We do contract spraying for fruit growers and cattle farms, and people still walk the rows and barns with a backpack of chemicals. I want a small self-driving mist sprayer that does it with nobody near. We'd put about 60 a year into our own fleet and look after them in our own workshop.

It should carry 170 litres of mix, up to 190 kg at the heaviest, and put out 2 litres a minute as a fine mist that still reaches leaves or walls 5 m away. It has to aim ahead and to both sides, from 15 degrees below level to 40 above. Loaded, I need walking pace, 1 m/s, and it must climb and hold on a 15 degree slope, also with the power off. Barn gates and our van limit it to 1.65 m long, 1.1 m wide and 1.5 m high, and the ramp to 250 kg empty. Alleys are narrow, so it must turn round inside 2 m. No exhaust fumes, and 2.5 hours of work at a stretch.

It lives outdoors in mud, dust and spray drift and gets hosed down every evening. Someone in the yard office must be able to look all round it remotely. It has to stop by itself for people and animals at either end, and have emergency stops to ISO 13850 that a person can reach at both ends. If it dies in a row, two people must be able to push it out. And we change chemicals often, so the tank has to drain and rinse without tipping anything.

The designer's answer:

**What the brief asks of the machine**

The parts add up to about 237 kg empty. I size on 237 + 190 = 427 kg, or 4.19 kN, with 1.05 kN on each wheel. On rough ground two diagonal wheels can carry everything, 2.1 kN each.

**Turning inside 2 m**

1. *Skid steering on four fixed wheels.* Steered front wheels on the same 955 mm wheelbase at 35 degrees of lock run a circle of 2 × 955 / sin 35° = 3.3 m. Driving the two sides in opposite directions turns the vehicle about its middle, inside a 1.7 m circle over tyres and bumper brackets.

2. *One motor a side, with a chain to each wheel.* Four wheel motors would double the drives and brakes, and a wheel could use only its own torque. With chains, the wheel that grips gets the whole side's torque. The price is a sealed chain case on each side.

3. *Drive sizes.* A 1.2 kW, 3.8 N m motor drives a 25:1 hypoid gearbox and 13 to 29 teeth.
   - Speed: 3000 / 25 × 13/29 = 54 rpm, which is 1.19 m/s on a 212 mm wheel radius.
   - 15 degree climb with 10 % rolling drag: 427 × 9.81 × 0.355 = 1,487 N, or 71 N m at each drive shaft. Available: 3.8 × 25 × 0.9 = 85 N m.
   - Turn on the spot at friction 0.8: the driving share is 955/√(955² + 834²) = 0.75, so 1,260 N a side and 120 N m. That is above the rated torque and below the 160 N m to which the motor drives are set.
   - Holding on 15 degrees takes 2.1 N m at the motor. The spring-applied brake gives 5 N m, and its latching release lets people push a dead vehicle. On 15 degrees, though, 427 × 9.81 × 0.259 = 1,085 N then pulls it downhill, more than two people can hold. So the latch must give way to spring-return levers at the tower's handles, which brake when let go.

4. *A 6006 bearing beside the drive sprocket.* The motor drives are set to give each drive shaft 160 N m at most. If one chain takes it all, it pulls 160 / 0.0332 = 4.8 kN. The gearbox allows 3.5 kN radially and could not take that alone. The farther chain runs 47.5 mm beyond the bearing and the gearbox's middle lies 67 mm behind it, so up to 4.8 × 47.5 / 67 = 3.4 kN still reaches the gearbox. The motor's full 170 N m would make that 3.6 kN, slightly over its rating. The 6006 itself takes 4.8 + 3.4 = 8.2 kN, against a static rating of 8.3. Both margins are thin, so the drives' torque limit has to be measured before release.

5. *Wheel shafts of 42CrMo4 in two 6206 bearings, 160 mm apart.* A sideways slide on two wheels puts 1.68 kN × 212 mm + 2.1 kN × 22 mm = 402 N m on the 25 mm hub seat. Through both keyways its section modulus is about 1,060 mm³, so about 380 MPa, which pre-hardened bar, yielding at 650 or more, bears as an occasional peak; fatigue at the keyways from daily turning has still to be worked out. The whole housing slides 16 mm to tension its chain.

**Carrying 190 kg that sloshes**

6. *A ladder frame with deep side plates.* Two 40 × 40 × 2 rails of S355 carry the tank, and 4 mm cheeks below them carry axles and gearboxes. Bulkheads, end plates and a 90 × 2 torsion tube join the sides against twist. Standing on a diagonal pair while turning may reach about 161 MPa; that is an estimate to be checked with strain gauges.

7. *One rotationally moulded HDPE tank, 5 mm thick.* It holds 188 litres to the filler. A welded sheet tank would put seams in contact with every chemical. The sump drops between the frame tubes and locates the tank; two stop posts and two hoops hold it. The outlet lies in the sump's floor and leads to a three-way valve, so the tank drains without tipping.

8. *Battery low between the chain cases.* No exhaust fumes means electric drive, fed by a 51.2 V, 80 Ah pack of 35 kg. With 50 Ah it would stop after 1.6 hours of full fan power. Its tray hangs to 170 mm above ground, still higher than the chain cases. Even if the whole mass stood at the tank's mid-height, 657 mm, with half the track at 417 mm the vehicle would tip sideways only near 32 degrees.

**Getting fine droplets to 5 m**

9. *An air stream carries the mist.* A 0.1 mm droplet shot at 20 m/s from a pressure nozzle stops within about 0.6 m. So a fan blows through a 200 mm duct, and a spinning disc at its mouth makes the droplets.
   - Fan: 1 N m at 7,000 rpm is 733 W, from a 750 W motor. About 0.5 m³/s is expected, to be measured.
   - Disc: 82 mm at 10,000 rpm has a rim speed of 43 m/s. Throwing off 2 l/min of the heaviest mix, 0.037 kg/s, takes 0.037 × 43 × 0.041 = 0.065 N m; its motor gives 0.08.

10. *A pump at full flow with a bypass.* It gives 5 l/min. At 2 bar the 2 mm jet passes 2.3, and the rest returns through an eductor that stirs the tank. The spray valve is pulsed to the flow meter's reading.

**Aiming without tangling the hose**

11. *Self-locking worm motors and 20:48 gears on pan and tilt.* They need no brakes. Each gives 3.5 × 2.4 × 0.9 = 7.6 N m at 25 degrees/s. Even 4 kg hung 100 mm off the tilt axis asks only 3.9 N m, and the jet's thrust runs through that axis.

12. *Hollow spindles instead of slip rings.* Pan is limited to ±170 degrees, so hose and leads pass through 22 mm bores. The leads have 0.7 m of free length to twist, and the hose a swivel at the flow meter. Pins stop both axes.

**Seeing, stopping and staying dry**

13. *Most of the electronics in a sheet steel tower at one end,* behind a gasketed door. A mast on it carries a bought dome camera.

14. *Two radars and a stop button at each end,* on separate inputs of a safety relay. A button opens the contactor, applies the brakes and cuts off pump and aiming motors until a manual reset.

**Making 60 a year**

- Frame, tower and body: laser-cut and folded sheet and sawn tube, powder coated; frame and tower are welded. No press tools; folds stay straight.
- Shafts, hubs, spindles: turned; the wheel and drive shafts' journals are ground, and the axle housings are bored after welding.
- Gears: hobbed C45.
- Duct and nozzle: injection moulded in PP-GF30, with 0.6 degree draft. At this volume the tools are the choice to revisit; not costed.
- Impeller, gear covers, cable guide: sintered PA12.
- Bought: wheels, motors, brakes, gearboxes, chains, battery, pump, valves, camera, sensors and control units, except our own controller boards.

**Order of assembly and service**

1. Weld and coat the frame; fit nuts, pads and wear strips.
2. Bolt on the axles, then drive units, sprockets and chains; close the cases.
3. Fit the motor drives, then the tower and its equipment; the skirts go on once the cables are laid.
4. Lower in the tank; lift battery, pump and strainer in from below.
5. Add panels, nose, hoops and mast.
6. Bolt on the cannon, built on its bridge at the bench; then the wheels.

Chains are oiled through plugged ports. A chain cover comes off with tank and battery in place.

**Check against the brief**

- Driving itself: not shown. Navigation computer and satellite receiver are fitted, but their software, and finding the way in barns without satellites, have to be worked out and tested.
- 170 litres: met, 188 litres to the filler. Carrying 190 kg: not shown until the frame's fatigue life is worked out.
- Size: met, 1.49 × 1.0 × 1.35 m of 1.65 × 1.1 × 1.5, the height with the cannon fully raised.
- 250 kg empty: not shown yet. The parts come to 237 kg without cables and thin hoses, which leaves 13 for these, the brake levers, the extra cameras and a larger battery; to be weighed. Even at 250, so 440 loaded, the climb takes 73 of the 85 N m.
- 1 m/s: met, 1.19.
- 15 degrees, climbing and holding: met by calculation.
- Turning inside 2 m: met, 1.7 m.
- 2 l/min: to be tested. The jet passes 2.3 at a full 2 bar, but the thin feed hose takes part of that pressure. Two litres need 2 × (2/2.3)² = 1.5 bar at the jet; if hose, valve and flow meter take more than the other 0.5, the bypass pressure must rise. Reach of 5 m and droplet size: to be tested.
- Aim: met, ±170 degrees round and −20 to +45, where −15 to +40 is asked.
- No exhaust fumes: met, it runs on a battery.
- 2.5 hours: 4,096 Wh / 900 W mean = 4.6 h, to be tested. If the fan runs at full power throughout, it alone takes over 800 W. The wheels' 419 W at 1 m/s and 10 % drag become about 550 W through gearbox (0.9) and motor (0.85, a guess); with 250 W allowed for disc, pump, brakes and electronics, that asks about 1,600 W, and 4,096 / 1,600 = 2.56 h. That is only just enough, and only while the pack is new. A worn one falls short, so a larger pack has to be sized from the measured draw, within the 250 kg.
- Remote view: missed. The camera pans 360 degrees, but the mast's own post hides a strip straight ahead, and the cannon and tower hide some ground. Fixed cameras round the body must show what it cannot see; their number and places have to be worked out from the sight lines, and a way out of the tower for their leads, since its loom gland is full with nine cables.
- Stops at both ends: provided, but the nose button, 595 mm up, must rise to the 0.6 m that ISO 13850 advises. The radars' field has to be worked out from the loaded stopping distance and tested for people and animals; the safety function is to be validated.
- Pushing by two people: missed on a slope, where a full vehicle with its brakes latched open runs away. The levers' pull and travel have to be worked out, and their cables' way from the tower to both brakes. On level ground: to be tested.
- Draining to the last drop, rinsing, hosing down: to be tested. The tower's vent filters are only IP55, so no pressure washer there.
- 60 a year, kept up in your workshop: not shown. The processes suit that number, but hours per vehicle, tool costs and a service plan have to be worked out.

Trade-offs I accept: the chain cases hang to 117 mm above ground, and their rubber drains to 106; and the cannon cannot aim into 20 degrees toward the tower. Still open before release: the measured torque limit of the drives, how long the motors bear the 120 N m of a full vehicle's pivot on grippy concrete, and the fatigue life of the wheel shafts' keyways and of the frame's weld ends, which may have to be reinforced.

The brake levers and the extra cameras are not yet in the model that follows. Both hold up its release: the levers because a runaway vehicle could hurt someone, the cameras because you asked for that view.

design.py (build123d, millimetres) builds the pieces and their assembly, and ends with product, the parts list, where each made piece names the folder of its shop programs. Its other words: bodies: what moves as one, the first standing still; joins: how the copies of a body hold; joints: a tree, each at 0 in the pose drawn; couples: gears, screws, belts and cables; rolls: how it runs on the floor; cables: drawn only; order: each copy with the way it comes from, and how far; show: about six seconds of the product at work; along: threaded on before the wire is fixed; carries: the load of its use; yearly: how many are made in a year; spec: the ratings, loads, sizes and flows of such a product; drives: what moves each axis; tools: tool points with their payload; unit: two parts of one bought reducer or screw. Part 1 of 6:

FILE: design.py
"""Autonomous spraying vehicle: skid-steered chassis, tank for 170 litres, fan cannon on a pan and tilt head, dome camera."""
import functools
import math

from build123d import *

# X runs to the nose, Z up. Pieces on a side of the vehicle are drawn with y up and z outward from the centre plane.

# Wheels and axles
AXLE_X, AXLE_Z = 477.5, 212
TYRE_MID, LUGS = 417, 12
WHEEL_PCD, WHEEL_BORE, WHEEL_DISC = 100, 58, 4  # four M12 on a 100 mm circle
BOLT_TURNS = (202, 57, 10, 130)
TUBE_D, TUBE_SPIGOT, TUBE_END = 70, (68, 8), 402  # bearing housing
WHEEL_BEARING = (30, 62, 16)  # 6206
INNER_BEARING, OUTER_BEARING, SEAL_AT, SEAL_D = 215, 375, 394.5, 40
SEAT_D, WHEEL_JOURNAL, SHAFT_D, COLLAR_D, SHAFT_START, SHAFT_END = 25, 30.01, 36, 35, 114, 438
TIGHT_SEAT = SEAT_D + 0.02  # hub and sprocket are pressed on over two keys
HUB_D, HUB_FACE, HUB_T, HUB_RECESS, HUB_KEY = 124, 441, 12, 440, 415
HUB_WINDOW, HUB_WINDOW_PCD = 20, 92  # they lighten the flange between the wheel's bolts
FLANGE_SIZE, FLANGE_T, FLANGE_BOLTS, TENSION_TRAVEL = (134, 116), 10, 86, 16
STRUT_D, STRUT_OUT, STRUT_TOP = 20, 250, 402
KEY, SHAFT_KEYWAY, HUB_KEYWAY = (8, 7, 40), 4, 3.3  # DIN 6885

# Chain drive: 10B-1, 13 to 29 teeth
PITCH, ROLLER, LINKS, SMALL_TEETH, LARGE_TEETH, TOOTH_W = 15.875, 10.16, 84, 13, 29, 9
CHAIN_PIN = (5.08, 19.6)  # ISO 606, over its riveted ends
SPROCKET_AT, SPROCKET_L, CHAIN_OFFSET = 118, 42, 13.5  # a chain runs to each side of the sprockets' middle
DRIVE_Z, GEARBOX_RATIO, GEARBOX_PCD, GEARBOX_HOLE, SLEEVE = 355, 25, 85, 8.5, (194, 286)  # face of a size 50 gearbox: four M8 on 85, spigot 70
DRIVE_BEARING, DRIVE_BEARING_AT, DRIVE_FLANGE = (30, 55, 13), 166.5, (104, 4)  # 6006
MOTOR_DROP, MOTOR_OUT, MOTOR_X, MOTOR_L, MOTOR_W, MOTOR_PCD = 50, 240, 80, 146, 90, 100
BRAKE_D, BRAKE_L, BRAKE_PCD, BRAKE_CAM_D, BRAKE_CAM_AT, RELEASE_SWITCH = 103, 42.8, 90, 18, 20, (16, 58)

# Frame
BOX, BOX_WALL, BOX_R = 40, 2, 4
FRAME_Z, RAIL_Y, RAIL_END = 426, 170, 640
FRAME_TOP = FRAME_Z + BOX
CROSS_X, OUTRIGGER_END = 310, 314
TOWER_BOLT_X, NOSE_BOLT_X, TRAY_BOLT_Y = (-622, -560), (575, 605), 50
RIVET_HOLE, RIVET_HEAD = 11, 1.5
CHEEK_IN, CHEEK_T, CHEEK_END = 180, 4, 575
CHEEK_OUT = CHEEK_IN + CHEEK_T
RIB_SPAN, RIB_T, RIB_LOW, RIB_OUT = 2 * (CHEEK_END - AXLE_X), 3, 168, 266  # a rib each side of every axle, in line with an end plate or a bulkhead
LUG_X, LUG_OUT, LUG_T = CHEEK_END - RIB_SPAN + RIB_T, 204, 10
OUTRIGGER_X = (-LUG_X - BOX / 2, -130, 130, LUG_X + BOX / 2)  # the outer ones lie against a rib
BULKHEAD_T, ARCH_Z, ARCH_R = 5, 341, 40  # under ARCH_Z the end plates and bulkheads are open between the chain cases
BULKHEAD_X = LUG_X - (RIB_T + BULKHEAD_T) / 2
TORSION_TUBE, TORSION_AT, TORSION_WINDOW, TORSION_DRAIN = (90, 2), (505, 366), 68, 8  # takes the twist of skid steering and of uneven ground
CHEEK_WINDOW = (190, 350, 410)  # from, to, top
CASE_END, CASE_W, CASE_T, CHAIN_COVER_T, COVER_LAP, CASE_GASKET_W = CHEEK_END - RIB_T, 69, 1.5, 3, 3, 8
CASE_LINE, ROOF_TOP, ROOF_FALL = ((CASE_END, 120), (440, 120), (40, 276)), 415, 12  # lower edge and roof of the chain case
FOAM_T, FOAM_SET = 6, 4  # gaskets of chain cases and door, free and squeezed
CASE_IN = CHEEK_IN - CASE_W + FOAM_SET  # the edge that a chain cover seals on
ROOF_LOBE, RIM_LOBE, COVER_SPACER = (100, 406), (120, 231), (12, 1.5)  # these two screws stand outside the case
COVER_SCREWS = [(side * x, z) for x, z in ((560, 132), (560, 282), (350, 240), ROOF_LOBE, RIM_LOBE) for side in (-1, 1)]
CHAIN_PORTS = [(side * 335, 314) for side in (-1, 1)]  # over each chain's upper run: to oil it and feel its slack
CASE_DRAINS = [(side * 535, -33) for side in (-1, 1)]  # along the case, and from its cheek
STRIP, STRIP_AT, STRIP_SCREWS = (58, 320, 3), -34, ((23, -100), (23, 100))  # wear strip under each chain's lower run
TENSION_SCREW_L = 80
BATTERY, TRAY_Z, TRAY_T, BATTERY_SCREWS, BATTERY_LEAD_Z, TRAY_WINDOWS = (530, 190, 221), 179, 4, (440, 100), 375, (-135, 0, 135)

# Skirts and cradle
SKIRT_OUT, SKIRT_END, SKIRT_LOW, SKIRT_TOP, SKIRT_SCREW_X, SKIRT_SCREW_Z, HANGER_T = 310, 292, 255, 421, 275, (398, 323), 6
BODY_Y, SHEET, CREASE_Z, UNDER_Z = 350, 2, 457, 424
PANEL_OUT = BODY_Y + SHEET
PANEL_LOW, PANEL_HIGH, PANEL_KNEE, PANEL_FOOT, LIP = 491, (-531, 656), 93, 455, 24
PANEL_SCREW_Z, PANEL_SCREW_X, TOWER_SCREWS = 474, (479, 511), ((-565, 621), (-565, 561), (-565, 501))
BUMPER_T, BUMPER_PANEL_SCREWS, BUMPER_HOOP_SCREWS = 4, ((604, 507), (582, 482)), ((615, 575), (615, 548))
NOSE_X, NOSE_WEB, NOSE_LINE, NOSE_PANEL_X = 615, 20, ((PANEL_OUT, 533), (PANEL_OUT, 603), (275, 680)), 660
NOSE_FLANGE, NOSE_LIP_SCREWS = 22, [(y, 18.5) for y in (-210, -70, 70, 210)]  # they tie the nose panel's top to the nose hoop
CLEAR_M4, CLEAR_M5, CLEAR_M6, CLEAR_M8, CLINCH_HOLE = 4.5, 5.5, 6.6, 9, 8.7
GROMMET_HOLE, LEAD_HOLE, HOSE_HOLE, MAST_HOLE = 40, 14, 22, 20  # cable ways
GLAND, LOOM_GLAND = (20, 8, 25, 27, 13), (40, 14, 53, 46, 28)  # thread, its length, flats, height, bore
ACCESS_HOLE = 16  # in the tower's cap, over each of its four screws

# Hoops and bridge
HOOP_X, HOOP_T, HOOP_WEB, HOOP_LIP, HOOP_SCREWS = (129, 409), 3, 18, 13, 21
HOOP_OUT, HOOP_KNEE, HOOP_TOP_Y, HOOP_TOP = PANEL_OUT + HOOP_T, 757, 225, 909
HOOP_TIES = ((HOOP_X[0], 655), (HOOP_X[1], 715), (HOOP_X[1], 585))
BRACE_SCREWS, PAD_AT, PAD = (66, 140), 45, (24, 22, 22)
BRIDGE_T, BRIDGE_Y, BRIDGE_SCREW_Y, HOSE_HOLE_X = 5, 218, 190, 172
BRIDGE_TOP = HOOP_TOP + BRIDGE_T

# Tank
TANK_X, TANK_Y, TANK_WALL, TANK_EDGE, TANK_ROOT, TANK_PAD = (-463, 548), 318, 5, 12, 5, 3
TANK_LOW, TANK_PARTING, TANK_SHOULDER = FRAME_TOP + TANK_PAD, 725, 786
TANK_STEPS = ((-412, 480, 284, 812), (-350, 112, 222, 845))  # from, to, half width, top
TANK_TOP = TANK_STEPS[1][3]
RECESS_X, RECESS_PITCH, RECESS_W, RECESS_DEEP, RECESS_TOP = -286, 219, 134, 20, 707
BAY_X, BAY_TOP, SUMP_X, SUMP_Z = -250, 590, -190, TANK_LOW - 14
OUTLET_AT, OUTLET_D, OUTLET_HOLE, OUTLET_BOSS, OUTLET_DROP, BARB_END = (-140, 92), 26.44, 36, 10, 19, 50  # G3/4 in the sump's floor
DRAIN_Y, DRAIN_Z, DRAIN_HOSE_Z, VALVE_HOLE, VALVE_PORT, VALVE_BARB = OUTLET_AT[1], 380, 388, 27, (40, 35), 44  # tank valve on the mast end's end plate
TANK_HOSE, BARB_L, CLIP_W = (22, 16), 26, 9
FILLER_X, FILLER_D, WELL_R, WELL_Z = -195, 122, 85, TANK_TOP - 16
PORT_D, PORT_HOLE, PORT_L, PORT_BOSS, RETURN_PORT, LEVEL_PORT, PROBE_L = 13.16, 22, 13, 4, (-62, -60), (5, -175), 355  # G1/4
DIP_D, DIP_L, DIP_THREAD = 9.73, 350, 8  # G1/8 pipe from the return down to the sump

# Tower, mast and camera
TOWER_PLAN = ((-505, 319), (-536, BODY_Y), (-612, BODY_Y), (-685, 277))
TOWER_BACK, TOWER_FRONT = TOWER_PLAN[0][0], TOWER_PLAN[-1][0]
TOWER_T, TOWER_LOW, TOWER_CREASE, TOWER_BEVEL = 1.5, 460, 835, 34
TOWER_TOP, FLOOR_Z = TOWER_CREASE + TOWER_BEVEL, FRAME_TOP + RIVET_HEAD
DOOR, DOOR_Z, DOORWAY, DOOR_T, DOOR_SPACER_D = (520, 356), 648, (468, 308), 3, 10
DOOR_SCREWS = [(side * y, z) for side in (-1, 1) for y, z in ((82, -166), (246, -155), (246, 0), (246, 155), (82, 166))]
HANDLE_Y, HANDLE_SPAN, RADAR_AT, ISOLATOR_AT, CHARGE_AT, RESET_AT = 200, 200, (190, -140), (0, -40), (80, 30), (-80, 100)
CHARGE_FUSE = (56, 24, 22, (90, -90))  # behind the door, beside the isolator
ISOLATOR_BOSS, ISOLATOR_SCREWS, ISOLATOR_STUDS, FILTER_T, FLOOR_DRAIN = 46, 52, (14, -48), 6, (-585, 100)
NOSE_RADARS, NOSE_STOP, RADAR_SCREWS = [(side * RADAR_AT[0], DOOR_Z + RADAR_AT[1]) for side in (-1, 1)], (0, 595), 44
VENT_AT, VENT_SCREWS, STOP_Z, SONAR_Z, SONAR_EYES, SONAR_SCREWS = (-575, 726), 40, 790, 565, 35, 75
TALL_ANTENNAS, SHORT_ANTENNAS, SATELLITE_AT, BEACON_AT = ((-589, -290), (-564, -292)), ((-575, -266), (-555, -262)), (-560, 250), (-622, 120)
DRIVE_GLANDS, BATTERY_GLANDS, LOOM_AT, CAMERA_LEAD_Z = ((-545, -225), (-545, 225)), ((-545, -20), (-545, 20)), (265, 540), 815
MAST_X, MAST_FOOT, MAST_KNEE, MAST_ARM_Z, MAST_TIP, MAST_BOLT_Z = TOWER_BACK + BOX / 2, 790, 1245, 1310, -694, (864, 905)
MAST_ELBOW = MAST_X - (MAST_ARM_Z - MAST_KNEE)
MAST_SLEEVE, SLEEVE_HOLE = (10, 1.5), 10.1  # tube round each mast bolt
GUSSET_TOP, COVER_T, MAST_COVER_TOP, MAST_COVER_SCREWS = 923, 1.5, 1073, ((-12, 1066), (12, 1066))
MAST_BOLTS = [*[(MAST_X, z) for z in MAST_BOLT_Z], (-527, 874)]  # the last ties the gussets' feet together
CAMERA_X, CAMERA_TOP, CAMERA_SCREWS, CAMERA_BALL_Z, CAMERA_BALL_R = -625, 1287, 54, 1055, 62

# Equipment in the tower
PLATE, PLATE_T, MOUNT_H, MOUNTS = (440, 296), 4, 20, (410, 266)
BOARD, BOARD_T, BOARD_POST, BOARD_AT = (130, 90), 1.6, 10, ((140, -8), (-5, -8))
BOARD_SCREWS = [(x, y) for x in (-60, 0, 60) for y in (-40, 40)]
BOARD_PLUGS = {"supply": [(-56, 23)], "CAN": [(56, -12)], "output": [(x, 29.8) for x in (-27, -9, 9)], "motor": [(x, 23) for x in (28, 46)], "input": [(x, -36) for x in (-47.5, -32.5, -17.5, 11.5)]}
BOARD_HOLES = [(x + u, y + v) for x, y in BOARD_AT for u, v in BOARD_SCREWS]
UNITS = {  # length, width, height, place on the plate
    "Navigation computer": (130, 90, 50, (115, 95)), "Satellite receiver": (80, 55, 25, (-25, 110)), "Network switch": (80, 55, 25, (-138, 110)),
    "Safety relay": (90, 45, 70, (-145, 56)), "Converter 12 V": (74, 74, 32, (-145, -7)), "Distribution block": (80, 38, 35, (-130, -68)),
    "Converter 24 V": (140, 70, 36, (110, -102)), "Contactor": (60, 55, 60, (-25, -102)), "Main fuse": (80, 38, 35, (-130, -112)), "Fuse block 12 V": (80, 38, 35, (-25, 60))}
TERMINALS = [(x, y) for y in (-9, 9) for x in (-27, -9, 9, 27)]  # of the three fuse blocks
RELAY_PLUGS = dict(zip(("supply", "mast stop", "nose stop", "reset", "charge pilot", "contactor", "drives", "sprayer", "mast radars", "nose radars"),
                       [(x, y) for x in (-34, -17, 0, 17, 34) for y in (-10, 10)]))
MOTOR_DRIVE_PLUGS, FAN_DRIVE_PLUGS = ((-61, 0), (61, -30), (61, -10), (61, 10), (61, 30)), ((-41, 0), (41, 10), (41, -10))
MOTOR_DRIVE, FAN_DRIVE, SPRAY_VALVE, FLOW_METER = (150, 90, 45, (-190, 335)), (110, 50, 26, (262, -140)), (56, 36, 30, (85, -60)), (50, 34, 36, (225, -60))
PLUMBING = {"Strainer": (60, 60, 40, (-538, -55)), "Pump": (160, 90, 70, (-425, 5))}  # they hang under their shelf, and come off from below
EAR, EAR_T, SPOUT_Z, SPOUT_L, RETURN_SPOUT, PLUG_H, SHELF_T, SHELF_Y, BOWL = 6, 3, 18, 16, -17, 8, 3, 100, (50, 55)

# Cannon
PAN_X, TILT_Z, PAN_TURN, ELEVATION = 315, 1122, 90, 13
YOKE_T, YOKE_HALF, YOKE_W, YOKE_Z, YOKE_KNEE, YOKE_BASE = 6, 131, 96, 928, 960, 84
SPINDLE_BEARING, SPINDLE_BORE, BORE_CHAMFER, SPINDLE_SHOULDER = (30, 42, 7), 22, 1.5, 33.5  # 6806
PAN_DROP, PAN_SPAN, PAN_PCD, YOKE_PCD, HOLDER_PCD, TRUNNION_PCD = 25, 26, 70, 48, 72, 49
MODULE, WHEEL_TEETH, PINION_TEETH, BACKLASH = 1.5, 48, 20, 0.1
CENTRES = MODULE * (WHEEL_TEETH + PINION_TEETH) / 2
# Along a pan or tilt drive, from the face of the wall that carries it
BEARING_AT, GEAR_AT, GEAR_W, MOTOR_PLATE_AT, MOTOR_PLATE_T, SPINDLE_END, COVER_SEAT, COVER_TOP = -5, 7, 14, 25, 3, 37, 48, 65
GEAR_KEY, GEAR_KEYWAY, GEAR_HUB_KEYWAY = (4, 4, 12), 2.5, 1.8
COVER_WALL, COVER_END, COVER_VENT_AT, PAN_LEAD_AT, GEAR_GASKET = 2, 156, 30, 8, (3, 2, 4)  # the gasket free, squeezed and across
PAN_SPINDLE_END, PAN_SEAL, PAN_SEAL_AT = 47, (28, 40, 7), 39
PINION_W, PINION_L, PINION_HUB, PINION_BORE, SET_SCREW_AT = 11, 18, 20, 8, 14.5
POSTS, WORM_SCREWS, READER_SCREWS = ((30, -38), (30, 38), (102, -24), (102, 24)), ((-35, -15), (-35, 15), (13, -15), (13, 15)), ((-32, -10), (-32, 10))
DOWELS, DOWEL_D, WORM_BOSS, PAN_REGISTER, HOLDER_REGISTER, RING_BORE = ((62, -30), (62, 30)), 6, 13, 52, 60, 28  # all H7: they set the gears' centres
PAN_STOP_R, TILT_STOP_R, TILT_STOP_ANGLE, TILT_RANGE, PAN_RANGE = 72, 55, 47, (-20, 45), (-170, 170)
TILT_LEAD_AT, HOSE_WAYS, CAP_SCREWS = 125, ((106, -22), (106, 22)), ((0, -28), (0, 28))
RUN_Z, RISER_X, GUIDE_R, GUIDE_BORE = 950, 97, 62, 18  # hose and leads cross the yoke low and rise beside its arm, outside the duct's swing
DUCT_R, DUCT_WALL, DUCT_BACK, DUCT_JOINT, DUCT_PAD, EAR_R, NOZZLE_SCREW_R, GUARD_T = 100, 3, -105, 60, 114, 114, 93, 1
POD_R, POD_FLOOR, FAN_SEAT, FAN_MOTOR_L, FAN_PCD, FAN_PILOT, IMPELLER_PCD, BLADES = 35, 4, -17, 35, 32, 10, 22, 7
SINK_D, SINK_L, SINK_FLOOR, SINK_SPIGOT, SINK_PCD, SINK_BORE, SINK_RECESS = 112, 14, 5, (43.7, 3), 57, 40.5, 8  # the fan motor's heat sink
FINS, FIN_T, FIN_ROOT = 20, 2.5, 4.5
NOZZLE_JOINT, NOZZLE_GATE, DUCT_GATE = DUCT_JOINT + GUARD_T, (POD_R + 15, 0), (POD_R, POD_R)
MOUTH, MOUTH_Z, RING_R, RING_Z, DISC_SEAT, DISC_D, JET_R, JET_L = (125, 131, 100, 25), 195, 84, 158, 205, 82, 21, 32
GUARD_BAR, GUARD_BANDS = 1.2, ((POD_R + 1, RING_R - 3, 4), (RING_R + 1, DUCT_R, 2))  # the outlet guard's rings of slots: from, to, how many

X, Y, Z = Vector(1, 0, 0), Vector(0, 1, 0), Vector(0, 0, 1)
STANDING = (Align.CENTER, Align.CENTER, Align.MIN)
CUT = Mode.SUBTRACT


def facing(at, way, across=None):
    """The place at a point with its z along way."""
    return Location(Plane(origin=at, x_dir=across, z_dir=way))


def circle_of(d, count=4, start=45):
    return [(d / 2 * math.cos(a), d / 2 * math.sin(a)) for a in (math.radians(start + 360 * k / count) for k in range(count))]


def corners_of(length, width):
    return [(i * length / 2, j * width / 2) for i in (-1, 1) for j in (-1, 1)]


def both_sides(half):
    """An outline that is symmetric in x, from its +x half."""
    return [*half, *[(-x, *rest) for x, *rest in reversed(half)]]


def both_edges(half):
    """An outline that is symmetric in y, from its +y half."""
    return [*half, *[(x, -y, *rest) for x, y, *rest in reversed(half)]]


def outline(points, plane=Plane.XY):
    """The face inside (x, y) or (x, y, corner radius)."""
    face = Face(Wire.make_polygon([p[:2] for p in points]))
    for x, y, radius in (p for p in points if len(p) > 2):
        face = face.fillet_2d(radius, [face.vertices().sort_by_distance((x, y, 0))[0]])
    return plane * face


def prism(points, low, high, plane=Plane.XY, mode=Mode.ADD):
    extrude(outline(points, plane.offset(low)), high - low, dir=plane.z_dir, mode=mode)


def turned(profile, mode=Mode.ADD):
    """Revolves (radius, z) about z."""
    revolve(outline(profile, Plane.XZ), Axis.Z, mode=mode)


def rounds(d, low, high, points=((0, 0),), plane=Plane.XY, mode=Mode.ADD):
    with Locations(*[plane.location * Pos(x, y, low) for x, y in points]):
        Cylinder(d / 2, high - low, align=STANDING, mode=mode)


def holes(d, low, high, points=((0, 0),), plane=Plane.XY):
    rounds(d, low, high, points, plane, CUT)


def block(xs, ys, zs, mode=Mode.ADD):
    with Locations((sum(xs) / 2, sum(ys) / 2, sum(zs) / 2)):
        Box(abs(xs[1] - xs[0]), abs(ys[1] - ys[0]), abs(zs[1] - zs[0]), mode=mode)


def hexagon(flats, low, high, mode=Mode.ADD):
    prism(circle_of(flats / math.cos(math.pi / 6), 6, 0), low, high, mode=mode)


def slots(width, low, high, ends, plane=Plane.XY):
    """Cuts round-ended slots, each between the centres of its two ends."""
    with BuildSketch(mode=Mode.PRIVATE) as pattern:
        for p, q in ends:
            with Locations(Location(((p[0] + q[0]) / 2, (p[1] + q[1]) / 2), math.degrees(math.atan2(q[1] - p[1], q[0] - p[0])))):
                SlotCenterToCenter(math.dist(p, q), width)
    extrude(plane.offset(low) * pattern.sketch, high - low, dir=plane.z_dir, mode=CUT)


def folded(t, into, *faces, radius=None, gap=0.25):
    """Bent sheet from the faces of one of its sides, each as (x, y, z) or (x, y, z, corner radius); the metal lies toward into.
    A face is bent from the first one that shares an edge with it. Other shared edges are open seams."""
    r, rings = radius or t, [[tuple(p[:3]) for p in face] for face in faces]
    sides = lambda ring: list(zip(ring, ring[1:] + ring[:1]))
    normal = lambda ring: sum((Vector(a).cross(Vector(b)) for a, b in sides(ring)), Vector()).normalized()
    if normal(rings[0]).dot(into) < 0:
        rings[0].reverse()
    back, bends, bent = {}, [], set()
    for k, ring in enumerate(rings):
        for count, (j, a, b) in enumerate([(j, a, b) for j in range(k) for a, b in sides(rings[j]) if a in ring and b in ring]):
            if (a, b) in sides(ring):
                ring.reverse()
            along, n, m = (Vector(b) - Vector(a)).normalized(), normal(rings[j]), normal(ring)
            angle, outside = n.get_angle(m), along.cross(m).dot(n) > 0
            half = math.tan(math.radians(angle / 2))
            back[a, b] = back[b, a] = t * outside * half + (gap if count else r * half)
            if not count:
                bends.append((a, b, along, n, angle, outside))
                bent |= {(a, b), (b, a)}
    solids, spans = [], {}
    for ring, face in zip(rings, faces):
        n, points = normal(ring), []
        for before, after in zip(sides(ring)[-1:] + sides(ring), sides(ring)):
            p, u, v = Vector(after[0]), *((Vector(b) - Vector(a)).normalized() for a, b in (before, after))
            du, dv, sine = back.get(before, 0), back.get(after, 0), u.cross(v).dot(n)
            if abs(sine) > 1e-6:
                corner = p + (v * du - u * dv) / sine
                points.append(corner)
            else:  # a relief where the bend ends inside an edge
                corner, aside, deep = p + n.cross(u) * (du + dv), u * (t if du else -t), n.cross(u) * (du + dv + t)
                points += [corner, p + deep, p + deep + aside, p + aside][::1 if du else -1]
            clear = t / 2 * (before in bent and after in bent)
            spans.setdefault(before, []).append(corner - u * clear)
            spans.setdefault(after, []).append(corner + v * clear)
        flat = Face(Wire.make_polygon(points))
        for *p, corner_radius in (p for p in face if len(p) > 3):
            flat = flat.fillet_2d(corner_radius, [flat.vertices().sort_by_distance(tuple(p))[0]])
        solids.append(Solid.extrude(flat, n * t))
    for a, b, along, n, angle, outside in bends:
        first, second = (sorted((p - Vector(a)).dot(along) for p in spans[edge]) for edge in ((a, b), (b, a)))
        p, q = (Vector(a) + n.cross(along) * back[a, b] + along * s for s in (max(first[0], second[0]), min(first[1], second[1])))
        axis = Axis(p + n * (r + t), -along) if outside else Axis(p - n * r, along)
        solids.append(Solid.revolve(Face(Wire.make_polygon([p, q, q + n * t, p + n * t])), angle, axis))
    return solids[0].fuse(*solids[1:])


def inset(line, by):
    """An open line of (u, v), moved to its left with mitred corners."""
    lefts = [Z.cross(Vector(q) - Vector(p)).normalized() for p, q in zip(line, line[1:])]
    moves = [(a + b) / (1 + a.dot(b)) for a, b in zip(lefts[:1] + lefts, lefts + lefts[-1:])]
    return [(u + by * m.X, v + by * m.Y) for (u, v), m in zip(line, moves)]


def strip(rail, other):
    """The faces between two lines of corners."""
    return [[a, b, d, c] for a, b, c, d in zip(rail, rail[1:], other, other[1:])]


# Frames of reference
SIDES = [Plane.XZ.location, Rot(0, 0, 180) * Plane.XZ.location]
AXLES = [side * Pos(way * AXLE_X, AXLE_Z) for side in SIDES for way in (-1, 1)]
DRIVES = [side * Pos(0, DRIVE_Z) for side in SIDES]
ON_GEARBOX = facing((MOTOR_X, -MOTOR_DROP, MOTOR_OUT), X, -Z)
HALVES = [Location(), Rot(0, 0, 180)]
FLIP = Rot(180, 0, 0)
SLOPES = [Plane((0, side * HOOP_OUT, HOOP_KNEE), X * -side, (0, side * (HOOP_TOP - HOOP_KNEE), HOOP_OUT - HOOP_TOP_Y)) for side in (-1, 1)]
TOWER_CORNER = [(a + b) / 2 for a, b in zip(*TOWER_PLAN[2:])]
CORNER_FACES = [Plane((TOWER_CORNER[0], side * TOWER_CORNER[1], 0), (-side, -1, 0), (-1, side, 0)) for side in (-1, 1)]
VENT_FACES = [Plane((VENT_AT[0], side * BODY_Y, VENT_AT[1]), X * -side, Y * side) for side in (-1, 1)]
FRONT, BACK = (Plane((x, 0, DOOR_Z), -Y, -X) for x in (TOWER_FRONT, TOWER_BACK - TOWER_T))
DOOR_IN = FRONT.location * Pos(0, 0, FOAM_SET)
DOOR_OUT = DOOR_IN * Pos(0, 0, DOOR_T)
ON_PLATE = BACK.location * Pos(0, 0, MOUNT_H + PLATE_T)
PAN = Pos(PAN_X, 0, 0)
HEAD = Pos(PAN_X, 0, TILT_Z) * Rot(90 - ELEVATION, 0, 0)  # z along the jet
ARMS = [Plane((side * YOKE_HALF, 0, TILT_Z), -Z, X * side) for side in (-1, 1)]
PAN_GEARS, TILT_GEARS = facing((PAN_X, 0, HOOP_TOP - PAN_DROP), -Z, Y), PAN * ARMS[0].location
GEAR_SETS, GEAR_TURNS = [PAN_GEARS, TILT_GEARS], [0, ELEVATION]
TRUNNION_PLANES = [Plane((side * YOKE_HALF, 0, 0), -Y, X * side) for side in (-1, 1)]
ON_MOTOR_PLATE = facing((CENTRES, 0, MOTOR_PLATE_AT + MOTOR_PLATE_T), -Z, -X)
BROADSIDE = Plane((0, 0, 0), Y, X)  # y, z across the vehicle
NOSE_FACE = BROADSIDE.offset(NOSE_PANEL_X)
NOSE_LIP = Plane((NOSE_X + NOSE_WEB, 0, NOSE_LINE[2][1]), -Y, X + Z)  # the nose hoop's front lip, with y down its slope


# ---------------------------------------------------------------- Frame
def box_tube(length):
    with BuildPart() as tube:
        with BuildSketch():
            RectangleRounded(BOX, BOX, BOX_R)
            RectangleRounded(BOX - 2 * BOX_WALL, BOX - 2 * BOX_WALL, BOX_R - BOX_WALL, mode=CUT)
        extrude(amount=length / 2, both=True)
    return tube.part


RAIL_L, CROSS_L, OUTRIGGER_L = 2 * RAIL_END, 2 * RAIL_Y - BOX, OUTRIGGER_END - RAIL_Y - BOX / 2
TUBE_TOP = Plane((0, BOX / 2, 0), Z, Y)  # the wall at +y, with x along the tube


def make_frame_rail():
    with BuildPart() as rail:
        add(box_tube(RAIL_L))
        holes(RIVET_HOLE, -2 * BOX_WALL, 0, [(x, 0) for x in TOWER_BOLT_X + NOSE_BOLT_X], TUBE_TOP)
    return rail.part


def make_cross_tube():
    with BuildPart() as tube:
        add(box_tube(CROSS_L))
        holes(RIVET_HOLE, -2 * BOX_WALL, 0, [(-TRAY_BOLT_Y, 0), (TRAY_BOLT_Y, 0)], TUBE_TOP)  # rivet nuts
    return tube.part


def make_torsion_tube():
    """Joins the cheeks over the nose axle. It is welded from inside, through their windows."""
    d, wall = TORSION_TUBE
    with BuildPart() as tube:
        rounds(d, -CHEEK_IN, CHEEK_IN)
        holes(d - 2 * wall, -CHEEK_IN, CHEEK_IN)
        holes(TORSION_DRAIN, 0, d, plane=BROADSIDE)
    return tube.part


def make_outrigger():
    return box_tube(OUTRIGGER_L)


def make_stop_post():
    """Keeps the tank from sliding toward the tower."""
    return box_tube(BOX)


def ears_of(unit, turned_round=False):
    """The two screws of a housed unit."""
    length, _, _, (x, y) = unit
    return [(x, y + way * (length / 2 + EAR)) if turned_round else (x + way * (length / 2 + EAR), y) for way in (-1, 1)]


def roof_z(x):
    return ROOF_TOP - abs(x) * math.tan(math.radians(ROOF_FALL))


def lobe(screw, turn, thickness):
    """Metal round a cover screw that stands outside the chain case, and round its twin; turn is the lobe's angle from hanging straight down."""
    for way in (-1, 1):
        prism(both_sides([(8, -11, 10), (32, 16)]), 0, thickness, Plane(Location((way * screw[0], screw[1]), way * turn)))


RIM_FALL = math.degrees(math.atan2(CASE_LINE[2][1] - CASE_LINE[1][1], CASE_LINE[1][0] - CASE_LINE[2][0]))
RIM_SLOPES = [Plane((way * (CASE_LINE[1][0] + CASE_LINE[2][0]) / 2, (CASE_LINE[1][1] + CASE_LINE[2][1]) / 2, STRIP_AT), Z, Y.rotate(Axis.Z, -way * RIM_FALL)) for way in (-1, 1)]
RIM_FLOOR = Plane((0, CASE_LINE[0][1] + CASE_T, 0), -X, Y)
CASE_RING = [(0, ROOF_TOP), *both_sides([(CHEEK_END, roof_z(CHEEK_END)), (CHEEK_END, CASE_LINE[0][1]), *CASE_LINE[1:]])]


def case_outline(beyond):
    """The ring of roof, end plates and rim, grown all round."""
    return inset([CASE_RING[-1], *CASE_RING, CASE_RING[0]], beyond)[1:-1]


def make_cheek():
    axles, (start, end, top) = [(way * AXLE_X, AXLE_Z) for way in (-1, 1)], CHEEK_WINDOW
    with BuildPart() as cheek:
        prism(both_sides([(CHEEK_END, FRAME_Z), (CHEEK_END, CASE_LINE[0][1]), *CASE_LINE[1:]]), 0, CHEEK_T)
        lobe(RIM_LOBE, -RIM_FALL, CHEEK_T)
        for way in (-1, 1):
            prism([(way * x, z, 8) for x, z in ((start, top), (end, top), (end, roof_z(end) + 14), (start, roof_z(start) + 14))], 0, CHEEK_T, mode=CUT)
            holes(TORSION_WINDOW, 0, CHEEK_T, [(way * TORSION_AT[0], TORSION_AT[1])])
        slots(50, 0, CHEEK_T, [((x - TENSION_TRAVEL / 2, z), (x + TENSION_TRAVEL / 2, z)) for x, z in axles])
        holes(12, 0, CHEEK_T, [(x + u, z + v) for x, z in axles for u, v in corners_of(FLANGE_BOLTS, FLANGE_BOLTS)])
        holes(70.5, 0, CHEEK_T, [(0, DRIVE_Z)])  # gearbox spigot
        holes(GEARBOX_HOLE, 0, CHEEK_T, [(u, DRIVE_Z + v) for u, v in circle_of(GEARBOX_PCD)])
        holes(GROMMET_HOLE, 0, CHEEK_T, CHAIN_PORTS)
        holes(CLEAR_M6, 0, CHEEK_T, COVER_SCREWS)
        holes(4, 0, CHEEK_T, ears_of(MOTOR_DRIVE))
    return cheek.part


def case_wall(line, into):
    return folded(CASE_T, into, *strip([(x, z, CASE_IN - CHEEK_IN) for x, z in line], [(x, z, 0) for x, z in line]))


def make_chain_case_rim():
    with BuildPart() as rim:
        add(case_wall(both_sides(CASE_LINE), Y))
        holes(LEAD_HOLE, -CASE_T, 0, CASE_DRAINS, RIM_FLOOR)
        for slope in RIM_SLOPES:
            holes(CLEAR_M4, -1, CASE_T + 1, STRIP_SCREWS, slope)
    return rim.part


def make_chain_case_roof():
    with BuildPart() as roof:
        add(case_wall([(x, roof_z(x)) for x in (CASE_END, 0, -CASE_END)], -Y))
    return roof.part


def make_wear_strip():
    """A chain sags 14 mm before it runs on this strip."""
    fixed, (x, y) = STRIP_SCREWS
    with BuildPart() as pad:
        with BuildSketch():
            RectangleRounded(*STRIP[:2], 4)
        extrude(amount=STRIP[2])
        holes(CLEAR_M4, 0, STRIP[2], [fixed])
        slots(CLEAR_M4, 0, STRIP[2], [((x, y - 1.5), (x, y + 1.5))])  # lets it grow in the heat
    return pad.part


def make_cover_spacer():
    """Welded to the cheek. It sets the gasket's squeeze, and leads a screw from outside to its nut in the cover."""
    return make_sleeve(COVER_SPACER[0], COVER_SPACER[0] - 2 * COVER_SPACER[1], CASE_W)


def make_end_plate():
    """Its legs close the ends of the chain cases."""
    low = CASE_LINE[0][1]
    with BuildPart() as plate:
        prism(both_sides([(CHEEK_IN, FRAME_Z), (CHEEK_IN, low), (CASE_IN, low), (CASE_IN, ARCH_Z, ARCH_R)]), 0, RIB_T)
        holes(VALVE_HOLE, 0, RIB_T, [(side * DRAIN_Y, DRAIN_Z) for side in (-1, 1)])  # tank valve, or lashing holes
    return plate.part


def make_bulkhead():
    """Its feet stand on the chain cases' roofs, which spread its load along the cheeks."""
    foot = roof_z(BULKHEAD_X)
    with BuildPart() as plate:
        prism(both_sides([(CHEEK_IN, FRAME_Z), (CHEEK_IN, foot), (CHEEK_IN - 30, foot), (CASE_IN + 5, ARCH_Z, 100)]), 0, BULKHEAD_T)
        holes(GROMMET_HOLE, 0, BULKHEAD_T, [(0, BATTERY_LEAD_Z), (-DRAIN_Y, DRAIN_HOSE_Z)])  # battery leads and tank hose, or hand holes
    return plate.part


def make_axle_pad():
    """A bar behind two axle bolts, which reaches from rib to rib."""
    half = RIB_SPAN / 2 - RIB_T - 1.5
    with BuildPart() as pad:
        prism(both_sides([(half, -15, 4), (half, 0), (half - 15, 15)]), 0, FLANGE_T)
        holes(10, 0, FLANGE_T, [(way * FLANGE_BOLTS / 2, 0) for way in (-1, 1)])
    return pad.part


def make_axle_rib():
    """Its head is a gusset that reaches round the rail and up its outer wall."""
    wall, top = RAIL_Y + BOX / 2, FRAME_TOP - BOX_R
    with BuildPart() as rib:
        prism([(CHEEK_OUT, RIB_LOW), (CHEEK_OUT + 28, RIB_LOW, 8), (RIB_OUT, STRUT_TOP + CHEEK_T, 12), (wall + 10, top), (wall, top), (wall, FRAME_Z), (CHEEK_OUT, FRAME_Z)], 0, RIB_T)
        holes(CLEAR_M8, 0, RIB_T, [(LUG_OUT, AXLE_Z)])  # tension screw
    return rib.part


def make_strut_bracket():
    half = RIB_SPAN / 2 - RIB_T
    with BuildPart() as bracket:
        prism(both_sides([(half, CHEEK_OUT), (half, RIB_OUT - 4), (half - 50, RIB_OUT + 4, 20)]), 0, CHEEK_T)
        slots(11, 0, CHEEK_T, [((-TENSION_TRAVEL / 2, STRUT_OUT), (TENSION_TRAVEL / 2, STRUT_OUT))])
    return bracket.part


def make_tension_lug():
    with BuildPart() as lug:
        prism([(-16, CHEEK_OUT - LUG_OUT), (16, CHEEK_OUT - LUG_OUT), (12, 12, 6), (-12, 12, 6)], 0, LUG_T)
        holes(8, 0, LUG_T)
    return lug.part


def make_skirt_hanger():
    with BuildPart() as hanger:
        prism([(-15, UNDER_Z), (15, UNDER_Z), (15, 308, 6), (-15, 308, 6)], 0, HANGER_T)
        holes(6, 0, HANGER_T, [(0, z) for z in SKIRT_SCREW_Z])
    return hanger.part


RAIL_SCREWS = [(x, PANEL_SCREW_Z) for x in (*[hoop + way * HOOP_SCREWS for hoop in HOOP_X for way in (-1, 1)], *PANEL_SCREW_X)]


def cradle_rail():
    knee = BODY_Y - (CREASE_Z - UNDER_Z)
    fold = [(-495, CREASE_Z, BODY_Y), (550, CREASE_Z, BODY_Y)]
    under = [(-595, UNDER_Z, knee), (585, UNDER_Z, knee)]
    with BuildPart() as rail:
        add(folded(SHEET, Y, [(-609, CREASE_Z, BODY_Y), *fold, (602, CREASE_Z, BODY_Y), *under[::-1]],
                   [*under, (585, UNDER_Z, 296, 5), (-595, UNDER_Z, 296, 5)], [*fold, (550, PANEL_LOW - 3, BODY_Y, 5), (-495, PANEL_LOW - 3, BODY_Y, 5)]))
        holes(CLINCH_HOLE, BODY_Y - SHEET, BODY_Y, RAIL_SCREWS)
    return rail.part


def other_hand(part):
    """The far side's piece, for the far side's frame."""
    with BuildPart() as mirrored:
        mirror(part, Plane.YZ)
    return mirrored.part


def make_near_cradle_rail():
    return cradle_rail()


def make_far_cradle_rail():
    return other_hand(cradle_rail())


TOWER_RING = [*TOWER_PLAN, *[(x, -y) for x, y in TOWER_PLAN[::-1]]]
TOWER_CROWN = inset([TOWER_RING[-1], *TOWER_RING, TOWER_RING[0]], TOWER_BEVEL)[1:-1]


def make_chin():
    under = FRAME_Z - TOWER_T
    low, high = [(x, y, under) for x, y in TOWER_CROWN[2:6]], [(x, y, under + TOWER_BEVEL) for x, y in TOWER_RING[2:6]]
    with BuildPart() as chin:
        add(folded(TOWER_T, Z, low, *strip(low, high)))
    return chin.part


def make_pump_shelf():
    """Between bulkhead and end plate; it leaves the tank valve's nut and hose clip open from below."""
    back, side = PLUMBING["Pump"][3][0] - 35, PLUMBING["Strainer"][3][1] + 48
    with BuildPart() as shelf:
        prism([(-CASE_END, -SHELF_Y), (-BULKHEAD_X - BULKHEAD_T, -SHELF_Y), (-BULKHEAD_X - BULKHEAD_T, SHELF_Y), (back, SHELF_Y, 10), (back, side, 25), (-CASE_END, side)], 0, SHELF_T)
        holes(4, 0, SHELF_T, [p for unit in PLUMBING.values() for p in ears_of(unit, True)])
    return shelf.part


def make_chain_cover():
    """Flat, so that it drops past the battery and slides out under an end plate once its screws are undone from outside."""
    with BuildPart() as cover:
        prism([(*p, 5) for p in case_outline(COVER_LAP)], 0, CHAIN_COVER_T)
        lobe(RIM_LOBE, -RIM_FALL, CHAIN_COVER_T)
        lobe(ROOF_LOBE, 180 - ROOF_FALL, CHAIN_COVER_T)
        holes(CLINCH_HOLE, 0, CHAIN_COVER_T, COVER_SCREWS)
    return cover.part


def make_chain_case_gasket():
    with BuildPart() as gasket:
        prism([(*p, 5) for p in case_outline(COVER_LAP)], 0, FOAM_T)
        prism(case_outline(COVER_LAP - CASE_GASKET_W), 0, FOAM_T, mode=CUT)
    return gasket.part


def make_battery_tray():
    half, wall, top = BATTERY[1] / 2 - 20, BATTERY[0] / 2 + 14, FRAME_Z - RIVET_HEAD - TRAY_T
    line = both_sides([(CROSS_X + 20, top), (wall, top), (wall, TRAY_Z - TRAY_T)])
    faces = strip([(x, -half, z) for x, z in line], [(x, half, z) for x, z in line])
    with BuildPart() as tray:
        add(folded(TRAY_T, Z, *faces, radius=6))
        holes(CLEAR_M8, top, top + TRAY_T, corners_of(2 * CROSS_X, 2 * TRAY_BOLT_Y))
        holes(CLEAR_M8, TRAY_Z - TRAY_T, TRAY_Z, corners_of(*BATTERY_SCREWS))
        slots(80, TRAY_Z - TRAY_T, TRAY_Z, [((x - 15, 0), (x + 15, 0)) for x in TRAY_WINDOWS])
        holes(40, -wall - 1, wall + 1, [(0, BATTERY_LEAD_Z)], BROADSIDE)  # for the battery's plug
    return tray.part


def make_skirt():
    edge = both_sides([(SKIRT_END, SKIRT_TOP, 0, 4), (SKIRT_END, SKIRT_LOW + 43, 0), (SKIRT_END - 45, SKIRT_LOW, 0)])
    with BuildPart() as skirt:
        add(folded(SHEET, -Z, edge, [edge[2], edge[3], *[(x, z, -16, 3) for x, z, _ in (edge[3], edge[2])]]))
        holes(CLEAR_M6, -SHEET, 0, [(way * SKIRT_SCREW_X, z) for way in (-1, 1) for z in SKIRT_SCREW_Z])
        slots(5, -SHEET, 0, [((x - 5, z), (x + 5, z)) for z, count in ((408, 20), (399, 19)) for x in (24 * (k - (count - 1) / 2) for k in range(count))])
        slots(3, -SHEET, 0, [((way * 182 - 9, z), (way * 182 + 9, z)) for way in (-1, 1) for z in (278, 286)])  # for cable ties
    return skirt.part


# ---------------------------------------------------------------- Axles and chain drive
TUBE_START, SPROCKET_END = CHEEK_OUT + FLANGE_T, SPROCKET_AT + SPROCKET_L
INNER_END, OUTER_END, SPIGOT_START = INNER_BEARING + WHEEL_BEARING[2], OUTER_BEARING + WHEEL_BEARING[2], TUBE_START - TUBE_SPIGOT[1]
EDGE_BREAK = 0.4
BORE_GROOVE, SHAFT_GROOVE, SPINDLE_GROOVE, HOUSING_GROOVE = (65, 2.15), (23.9, 1.3), (28.6, 1.6), (44.5, 1.85)  # DIN 472 and DIN 471


def stepped(*steps, start, end):
    """The (radius, z) line of a shaft from (diameter, where it ends) steps, with chamfered shoulders and tapers for the small steps.
    start is (z, chamfer) and end a chamfer; both chamfers are negative in a bore."""
    (z, first), (last, top) = start, steps[-1]
    line, edge = [(steps[0][0] / 2 - first, z), (steps[0][0] / 2, z + abs(first))], math.copysign(EDGE_BREAK, first)
    for (a, z), (b, _) in zip(steps, steps[1:]):
        if abs(a - b) < 2:
            line += [(a / 2, z), (b / 2, z + 1)]
        elif (b - a) * edge > 0:
            line += [(a / 2, z), (b / 2 - edge, z), (b / 2, z + EDGE_BREAK)]
        else:
            line += [(a / 2, z - EDGE_BREAK), (a / 2 - edge, z), (b / 2, z)]
    return [*line, (last / 2, top - abs(end)), (last / 2 - end, top)]


def groove(size, low, inside=False):
    d, width = size
    turned([(d / 2, low), (d / 2 + (-3 if inside else 3), low), (d / 2 + (-3 if inside else 3), low + width), (d / 2, low + width)], CUT)


def keyway(shaft_d, middle, key=KEY, deep=SHAFT_KEYWAY, sides=(1,)):
    """A closed keyway on the +x side of a shaft along z, or on both sides."""
    run = (key[2] - key[0]) / 2
    for side in sides:
        slots(key[0], shaft_d / 2 - deep, shaft_d, [((0, middle - run), (0, middle + run))], Plane((0, 0, 0), Y * side, X * side))


AXLE_OUTSIDE = [(TUBE_SPIGOT[0] / 2 - 0.5, SPIGOT_START), (TUBE_SPIGOT[0] / 2, SPIGOT_START + 0.5), (TUBE_SPIGOT[0] / 2, TUBE_START), (TUBE_D / 2, TUBE_START), (TUBE_D / 2, TUBE_END)]
AXLE_LEAD_IN = 0.8
AXLE_BORE = stepped((WHEEL_BEARING[1], TUBE_END), start=(SPIGOT_START, -AXLE_LEAD_IN), end=-AXLE_LEAD_IN)  # H7, bored in line after welding
BEARING_GROOVES = (OUTER_BEARING - BORE_GROOVE[1], OUTER_END)  # the outer bearing is held between two circlips, the inner one floats
WHEEL_SHAFT = stepped((TIGHT_SEAT, SPROCKET_END), (29.6, INNER_BEARING - 2), (WHEEL_JOURNAL, INNER_END), (SHAFT_D, OUTER_BEARING), (WHEEL_JOURNAL, OUTER_END - 0.5), (TIGHT_SEAT, SHAFT_END),
                      start=(SHAFT_START, 1), end=1)
DRIVE_BEARING_END = DRIVE_BEARING_AT + DRIVE_BEARING[2]
DRIVE_JOURNAL_END = DRIVE_BEARING_END + 1
DRIVE_SHAFT = stepped((SEAT_D - 0.02, SPROCKET_END), (COLLAR_D, DRIVE_BEARING_AT), (WHEEL_JOURNAL, DRIVE_JOURNAL_END), (29.6, SLEEVE[0]), (SEAT_D - 0.02, SLEEVE[1] + 4.5), start=(SHAFT_START, 1), end=1)
DRIVE_HOUSING_OUTSIDE = stepped((68, CHEEK_IN - DRIVE_FLANGE[1]), (DRIVE_FLANGE[0], CHEEK_IN), start=(DRIVE_BEARING_AT - 0.3, 0.5), end=0.5)
DRIVE_HOUSING_INSIDE = stepped((DRIVE_BEARING[1], CHEEK_IN), start=(DRIVE_BEARING_AT - 0.3, -0.8), end=-0.5)
HUB_OUTSIDE = stepped((SEAL_D, TUBE_END + 1.5), (64, HUB_FACE - HUB_T), (HUB_D, HUB_FACE), (WHEEL_BORE - 0.2, HUB_FACE + 11), start=(OUTER_END, 1.5), end=1)
HUB_INSIDE = stepped((SEAT_D, HUB_RECESS), (44, HUB_FACE + 11), start=(OUTER_END, -0.5), end=-1)
SPROCKET_KEY, GEARBOX_KEY, TAP_M10 = SPROCKET_AT + SPROCKET_L / 2, MOTOR_OUT, 22


def make_axle_tube():
    with BuildPart() as tube:
        turned([*AXLE_OUTSIDE, *AXLE_BORE[::-1]])
        for low in BEARING_GROOVES:
            groove(BORE_GROOVE, low, inside=True)
    return tube.part


def make_axle_flange():
    with BuildPart() as flange:
        with BuildSketch():
            RectangleRounded(*FLANGE_SIZE, 14)
            Circle(TUBE_SPIGOT[0] / 2 + 0.15, mode=CUT)
        extrude(amount=FLANGE_T)
        slots(11, 0, FLANGE_T, [((x - TENSION_TRAVEL / 2, y), (x + TENSION_TRAVEL / 2, y)) for x, y in corners_of(FLANGE_BOLTS, FLANGE_BOLTS)])
    return flange.part


STRUT_L = STRUT_TOP - AXLE_Z - TUBE_D / 2


def make_axle_strut():
    with BuildPart() as strut:
        rounds(STRUT_D, 0, STRUT_L)
        holes(10, STRUT_L - TAP_M10, STRUT_L)
        holes(8.5, STRUT_L - TAP_M10 - 5, STRUT_L)
    return strut.part

def make_wheel_shaft():
    with BuildPart() as shaft:
        turned([(0, SHAFT_START), *WHEEL_SHAFT, (0, SHAFT_END)])
        groove(SHAFT_GROOVE, SPROCKET_AT - SHAFT_GROOVE[1])
        keyway(SEAT_D, SPROCKET_KEY, sides=(1, -1))
        keyway(SEAT_D, HUB_KEY, sides=(1, -1))
        holes(10, SHAFT_END - TAP_M10, SHAFT_END)
        holes(8.5, SHAFT_END - TAP_M10 - 5, SHAFT_END)
    return shaft.part


def make_drive_shaft():
    with BuildPart() as shaft:
        turned([(0, SHAFT_START), *DRIVE_SHAFT, (0, DRIVE_SHAFT[-1][1])])
        groove(SHAFT_GROOVE, SPROCKET_AT - SHAFT_GROOVE[1])
        groove(SHAFT_GROOVE, SLEEVE[1])
        keyway(SEAT_D, SPROCKET_KEY)
        keyway(SEAT_D, GEARBOX_KEY)
    return shaft.part


def make_drive_bearing_housing():
    """Takes the chains' pull into the cheek. It finds its place on the bearing before the gearbox's screws are tightened."""
    with BuildPart() as housing:
        turned([*DRIVE_HOUSING_OUTSIDE, *DRIVE_HOUSING_INSIDE[::-1]])
        holes(CLEAR_M8, CHEEK_IN - DRIVE_FLANGE[1], CHEEK_IN, circle_of(GEARBOX_PCD))
    return housing.part


def hub_keyway(low, high, bore=SEAT_D, width=KEY[0], deep=HUB_KEYWAY, sides=(1,)):
    for side in sides:
        block((0, side * (bore / 2 + deep)), (-width / 2, width / 2), (low, high), CUT)


def make_wheel_hub():
    with BuildPart() as hub:
        turned([*HUB_OUTSIDE, *HUB_INSIDE[::-1]])
        hub_keyway(OUTER_END, HUB_RECESS, sides=(1, -1))
        holes(12, HUB_FACE - HUB_T, HUB_FACE, circle_of(WHEEL_PCD, 4, 0))
        holes(HUB_WINDOW, HUB_FACE - HUB_T, HUB_FACE, circle_of(HUB_WINDOW_PCD))
    return hub.part


def make_hub_washer():
    with BuildPart() as washer:
        rounds(40, 0, CHEEK_T)
        holes(10.5, 0, CHEEK_T)
    return washer.part


def pitch_radius(teeth):
    return PITCH / 2 / math.sin(math.pi / teeth)


def sprocket_teeth(teeth, low):
    """A toothed disc to ISO 606, with a gap along +x."""
    r, seat = pitch_radius(teeth), 0.51 * ROLLER
    with BuildSketch(Plane.XY.offset(low), mode=Mode.PRIVATE) as disc:
        Circle(r + 0.25 * PITCH)
        with PolarLocations(r, teeth):
            Circle(seat, mode=CUT)
            Polygon((-0.55 * seat, -0.83 * seat), (6, -1.9 * seat), (6, 1.9 * seat), (-0.55 * seat, 0.83 * seat), align=None, mode=CUT)
    extrude(disc.sketch, TOOTH_W, dir=Z)


def make_sprocket(teeth, hub_d, *rows, keys=(1,)):
    with BuildPart() as sprocket:
        for middle in rows:
            sprocket_teeth(teeth, middle - TOOTH_W / 2)
        rounds(hub_d, -SPROCKET_L / 2, SPROCKET_L / 2)
        holes(SEAT_D, -SPROCKET_L, SPROCKET_L)
        hub_keyway(-SPROCKET_L, SPROCKET_L, sides=keys)
    return sprocket.part


CHAIN_C, CHAIN_SLOPE = math.hypot(AXLE_X, DRIVE_Z - AXLE_Z), math.degrees(math.atan2(DRIVE_Z - AXLE_Z, AXLE_X))


def chain_pins():
    """The pins about the drive shaft, for the wheel at +x; one stands on top of the small sprocket."""
    small, large = pitch_radius(SMALL_TEETH), pitch_radius(LARGE_TEETH)
    spread = math.degrees(math.asin((large - small) / CHAIN_C))
    top, low, wheel = 90 + spread - CHAIN_SLOPE, -90 - spread - CHAIN_SLOPE, Vector(AXLE_X, AXLE_Z - DRIVE_Z)
    ray = lambda r, angle: Vector(r, 0).rotate(Axis.Z, angle)
    wrap = LARGE_TEETH * (top - low) / 360
    run = (LINKS - wrap - SMALL_TEETH * (1 - (top - low) / 360)) / 2
    pins = []
    for s in ((k + (top - 90) * SMALL_TEETH / 360) % LINKS for k in range(LINKS)):
        if s < run:
            pins.append(ray(small, top) + (wheel + ray(large - small, top)) * (s / run))
        elif s < run + wrap:
            pins.append(wheel + ray(large, top - (s - run) * 360 / LARGE_TEETH))
        elif s < 2 * run + wrap:
            pins.append(ray(small, low) + (wheel + ray(large - small, low)) * (1 - (s - run - wrap) / run))
        else:
            pins.append(ray(small, low - (s - 2 * run - wrap) * 360 / SMALL_TEETH))
    return pins


def make_chain():
    pins = chain_pins()
    with BuildPart() as chain:
        with BuildSketch(mode=Mode.PRIVATE) as plates:
            with Locations(*pins):
                Circle(7.35)
            with Locations(*[Location((p + q) / 2, (0, 0, X.get_signed_angle(q - p, Z))) for p, q in zip(pins, pins[1:] + pins[:1])]):
                Rectangle(PITCH, 11.8)
        for low in (-8.3, 4.85):
            extrude(Plane.XY.offset(low) * plates.sketch, 3.45, dir=Z)
        for d, length in ((ROLLER, 9.7), CHAIN_PIN):
            rounds(d, -length / 2, length / 2, [(p.X, p.Y) for p in pins])
    return chain.part


def wheel_turn(way, wanted):
    """The angle of a wheel's key, near the one wanted or whole quarter turns from it, at which its sprocket meets the chain."""
    pin = max(chain_pins(), key=lambda p: p.X) - Vector(AXLE_X, AXLE_Z - DRIVE_Z)
    gap, tooth = math.degrees(math.atan2(pin.Y, way * pin.X)), 360 / LARGE_TEETH
    return min((gap + tooth * k for k in range(-LARGE_TEETH, LARGE_TEETH)), key=lambda a: abs((a - wanted + 45) % 90 - 45) + abs(a - wanted) / 1000)


def make_gearbox_case():
    with BuildPart() as case:
        prism([(-60, -84, 6), (60, -84, 6), (60, 60, 30), (-60, 60, 30)], SLEEVE[0] + 3, SLEEVE[1] - 3)
        rounds(108, CHEEK_OUT, SLEEVE[0] + 3)
        rounds(70, CHEEK_OUT - 3, SLEEVE[1] - 1)
        rounds(60, -20, 0, plane=Plane(ON_GEARBOX))
        prism([(u, v, 8) for u, v in circle_of(MOTOR_W * math.sqrt(2))], -12, 0, Plane(ON_GEARBOX))
        holes(35.4, CHEEK_IN, SLEEVE[1])
        holes(81, MOTOR_OUT - 12.2, MOTOR_OUT + 12.2)
        holes(19.4, -130, -40, plane=Plane(ON_GEARBOX))
        holes(28.4, -44.2, -1.8, plane=Plane(ON_GEARBOX))
        holes(25, -2, 0, plane=Plane(ON_GEARBOX))
        holes(8, CHEEK_OUT, CHEEK_OUT + 16, circle_of(GEARBOX_PCD))
        holes(6, -12, 0, circle_of(MOTOR_PCD), Plane(ON_GEARBOX))
    return case.part


def make_gearbox_output():
    with BuildPart() as output:
        rounds(35, *SLEEVE)
        rounds(80, MOTOR_OUT - 12, MOTOR_OUT + 12)
        holes(SEAT_D, *SLEEVE)
        hub_keyway(*SLEEVE)
    return output.part


def make_gearbox_input():
    with BuildPart() as pinion:
        rounds(19, -129.8, -44)
        rounds(28, -44, -2)
        holes(19, -40, 0)
        hub_keyway(-40, 0, 19, 6, 2.8)
    return pinion.part
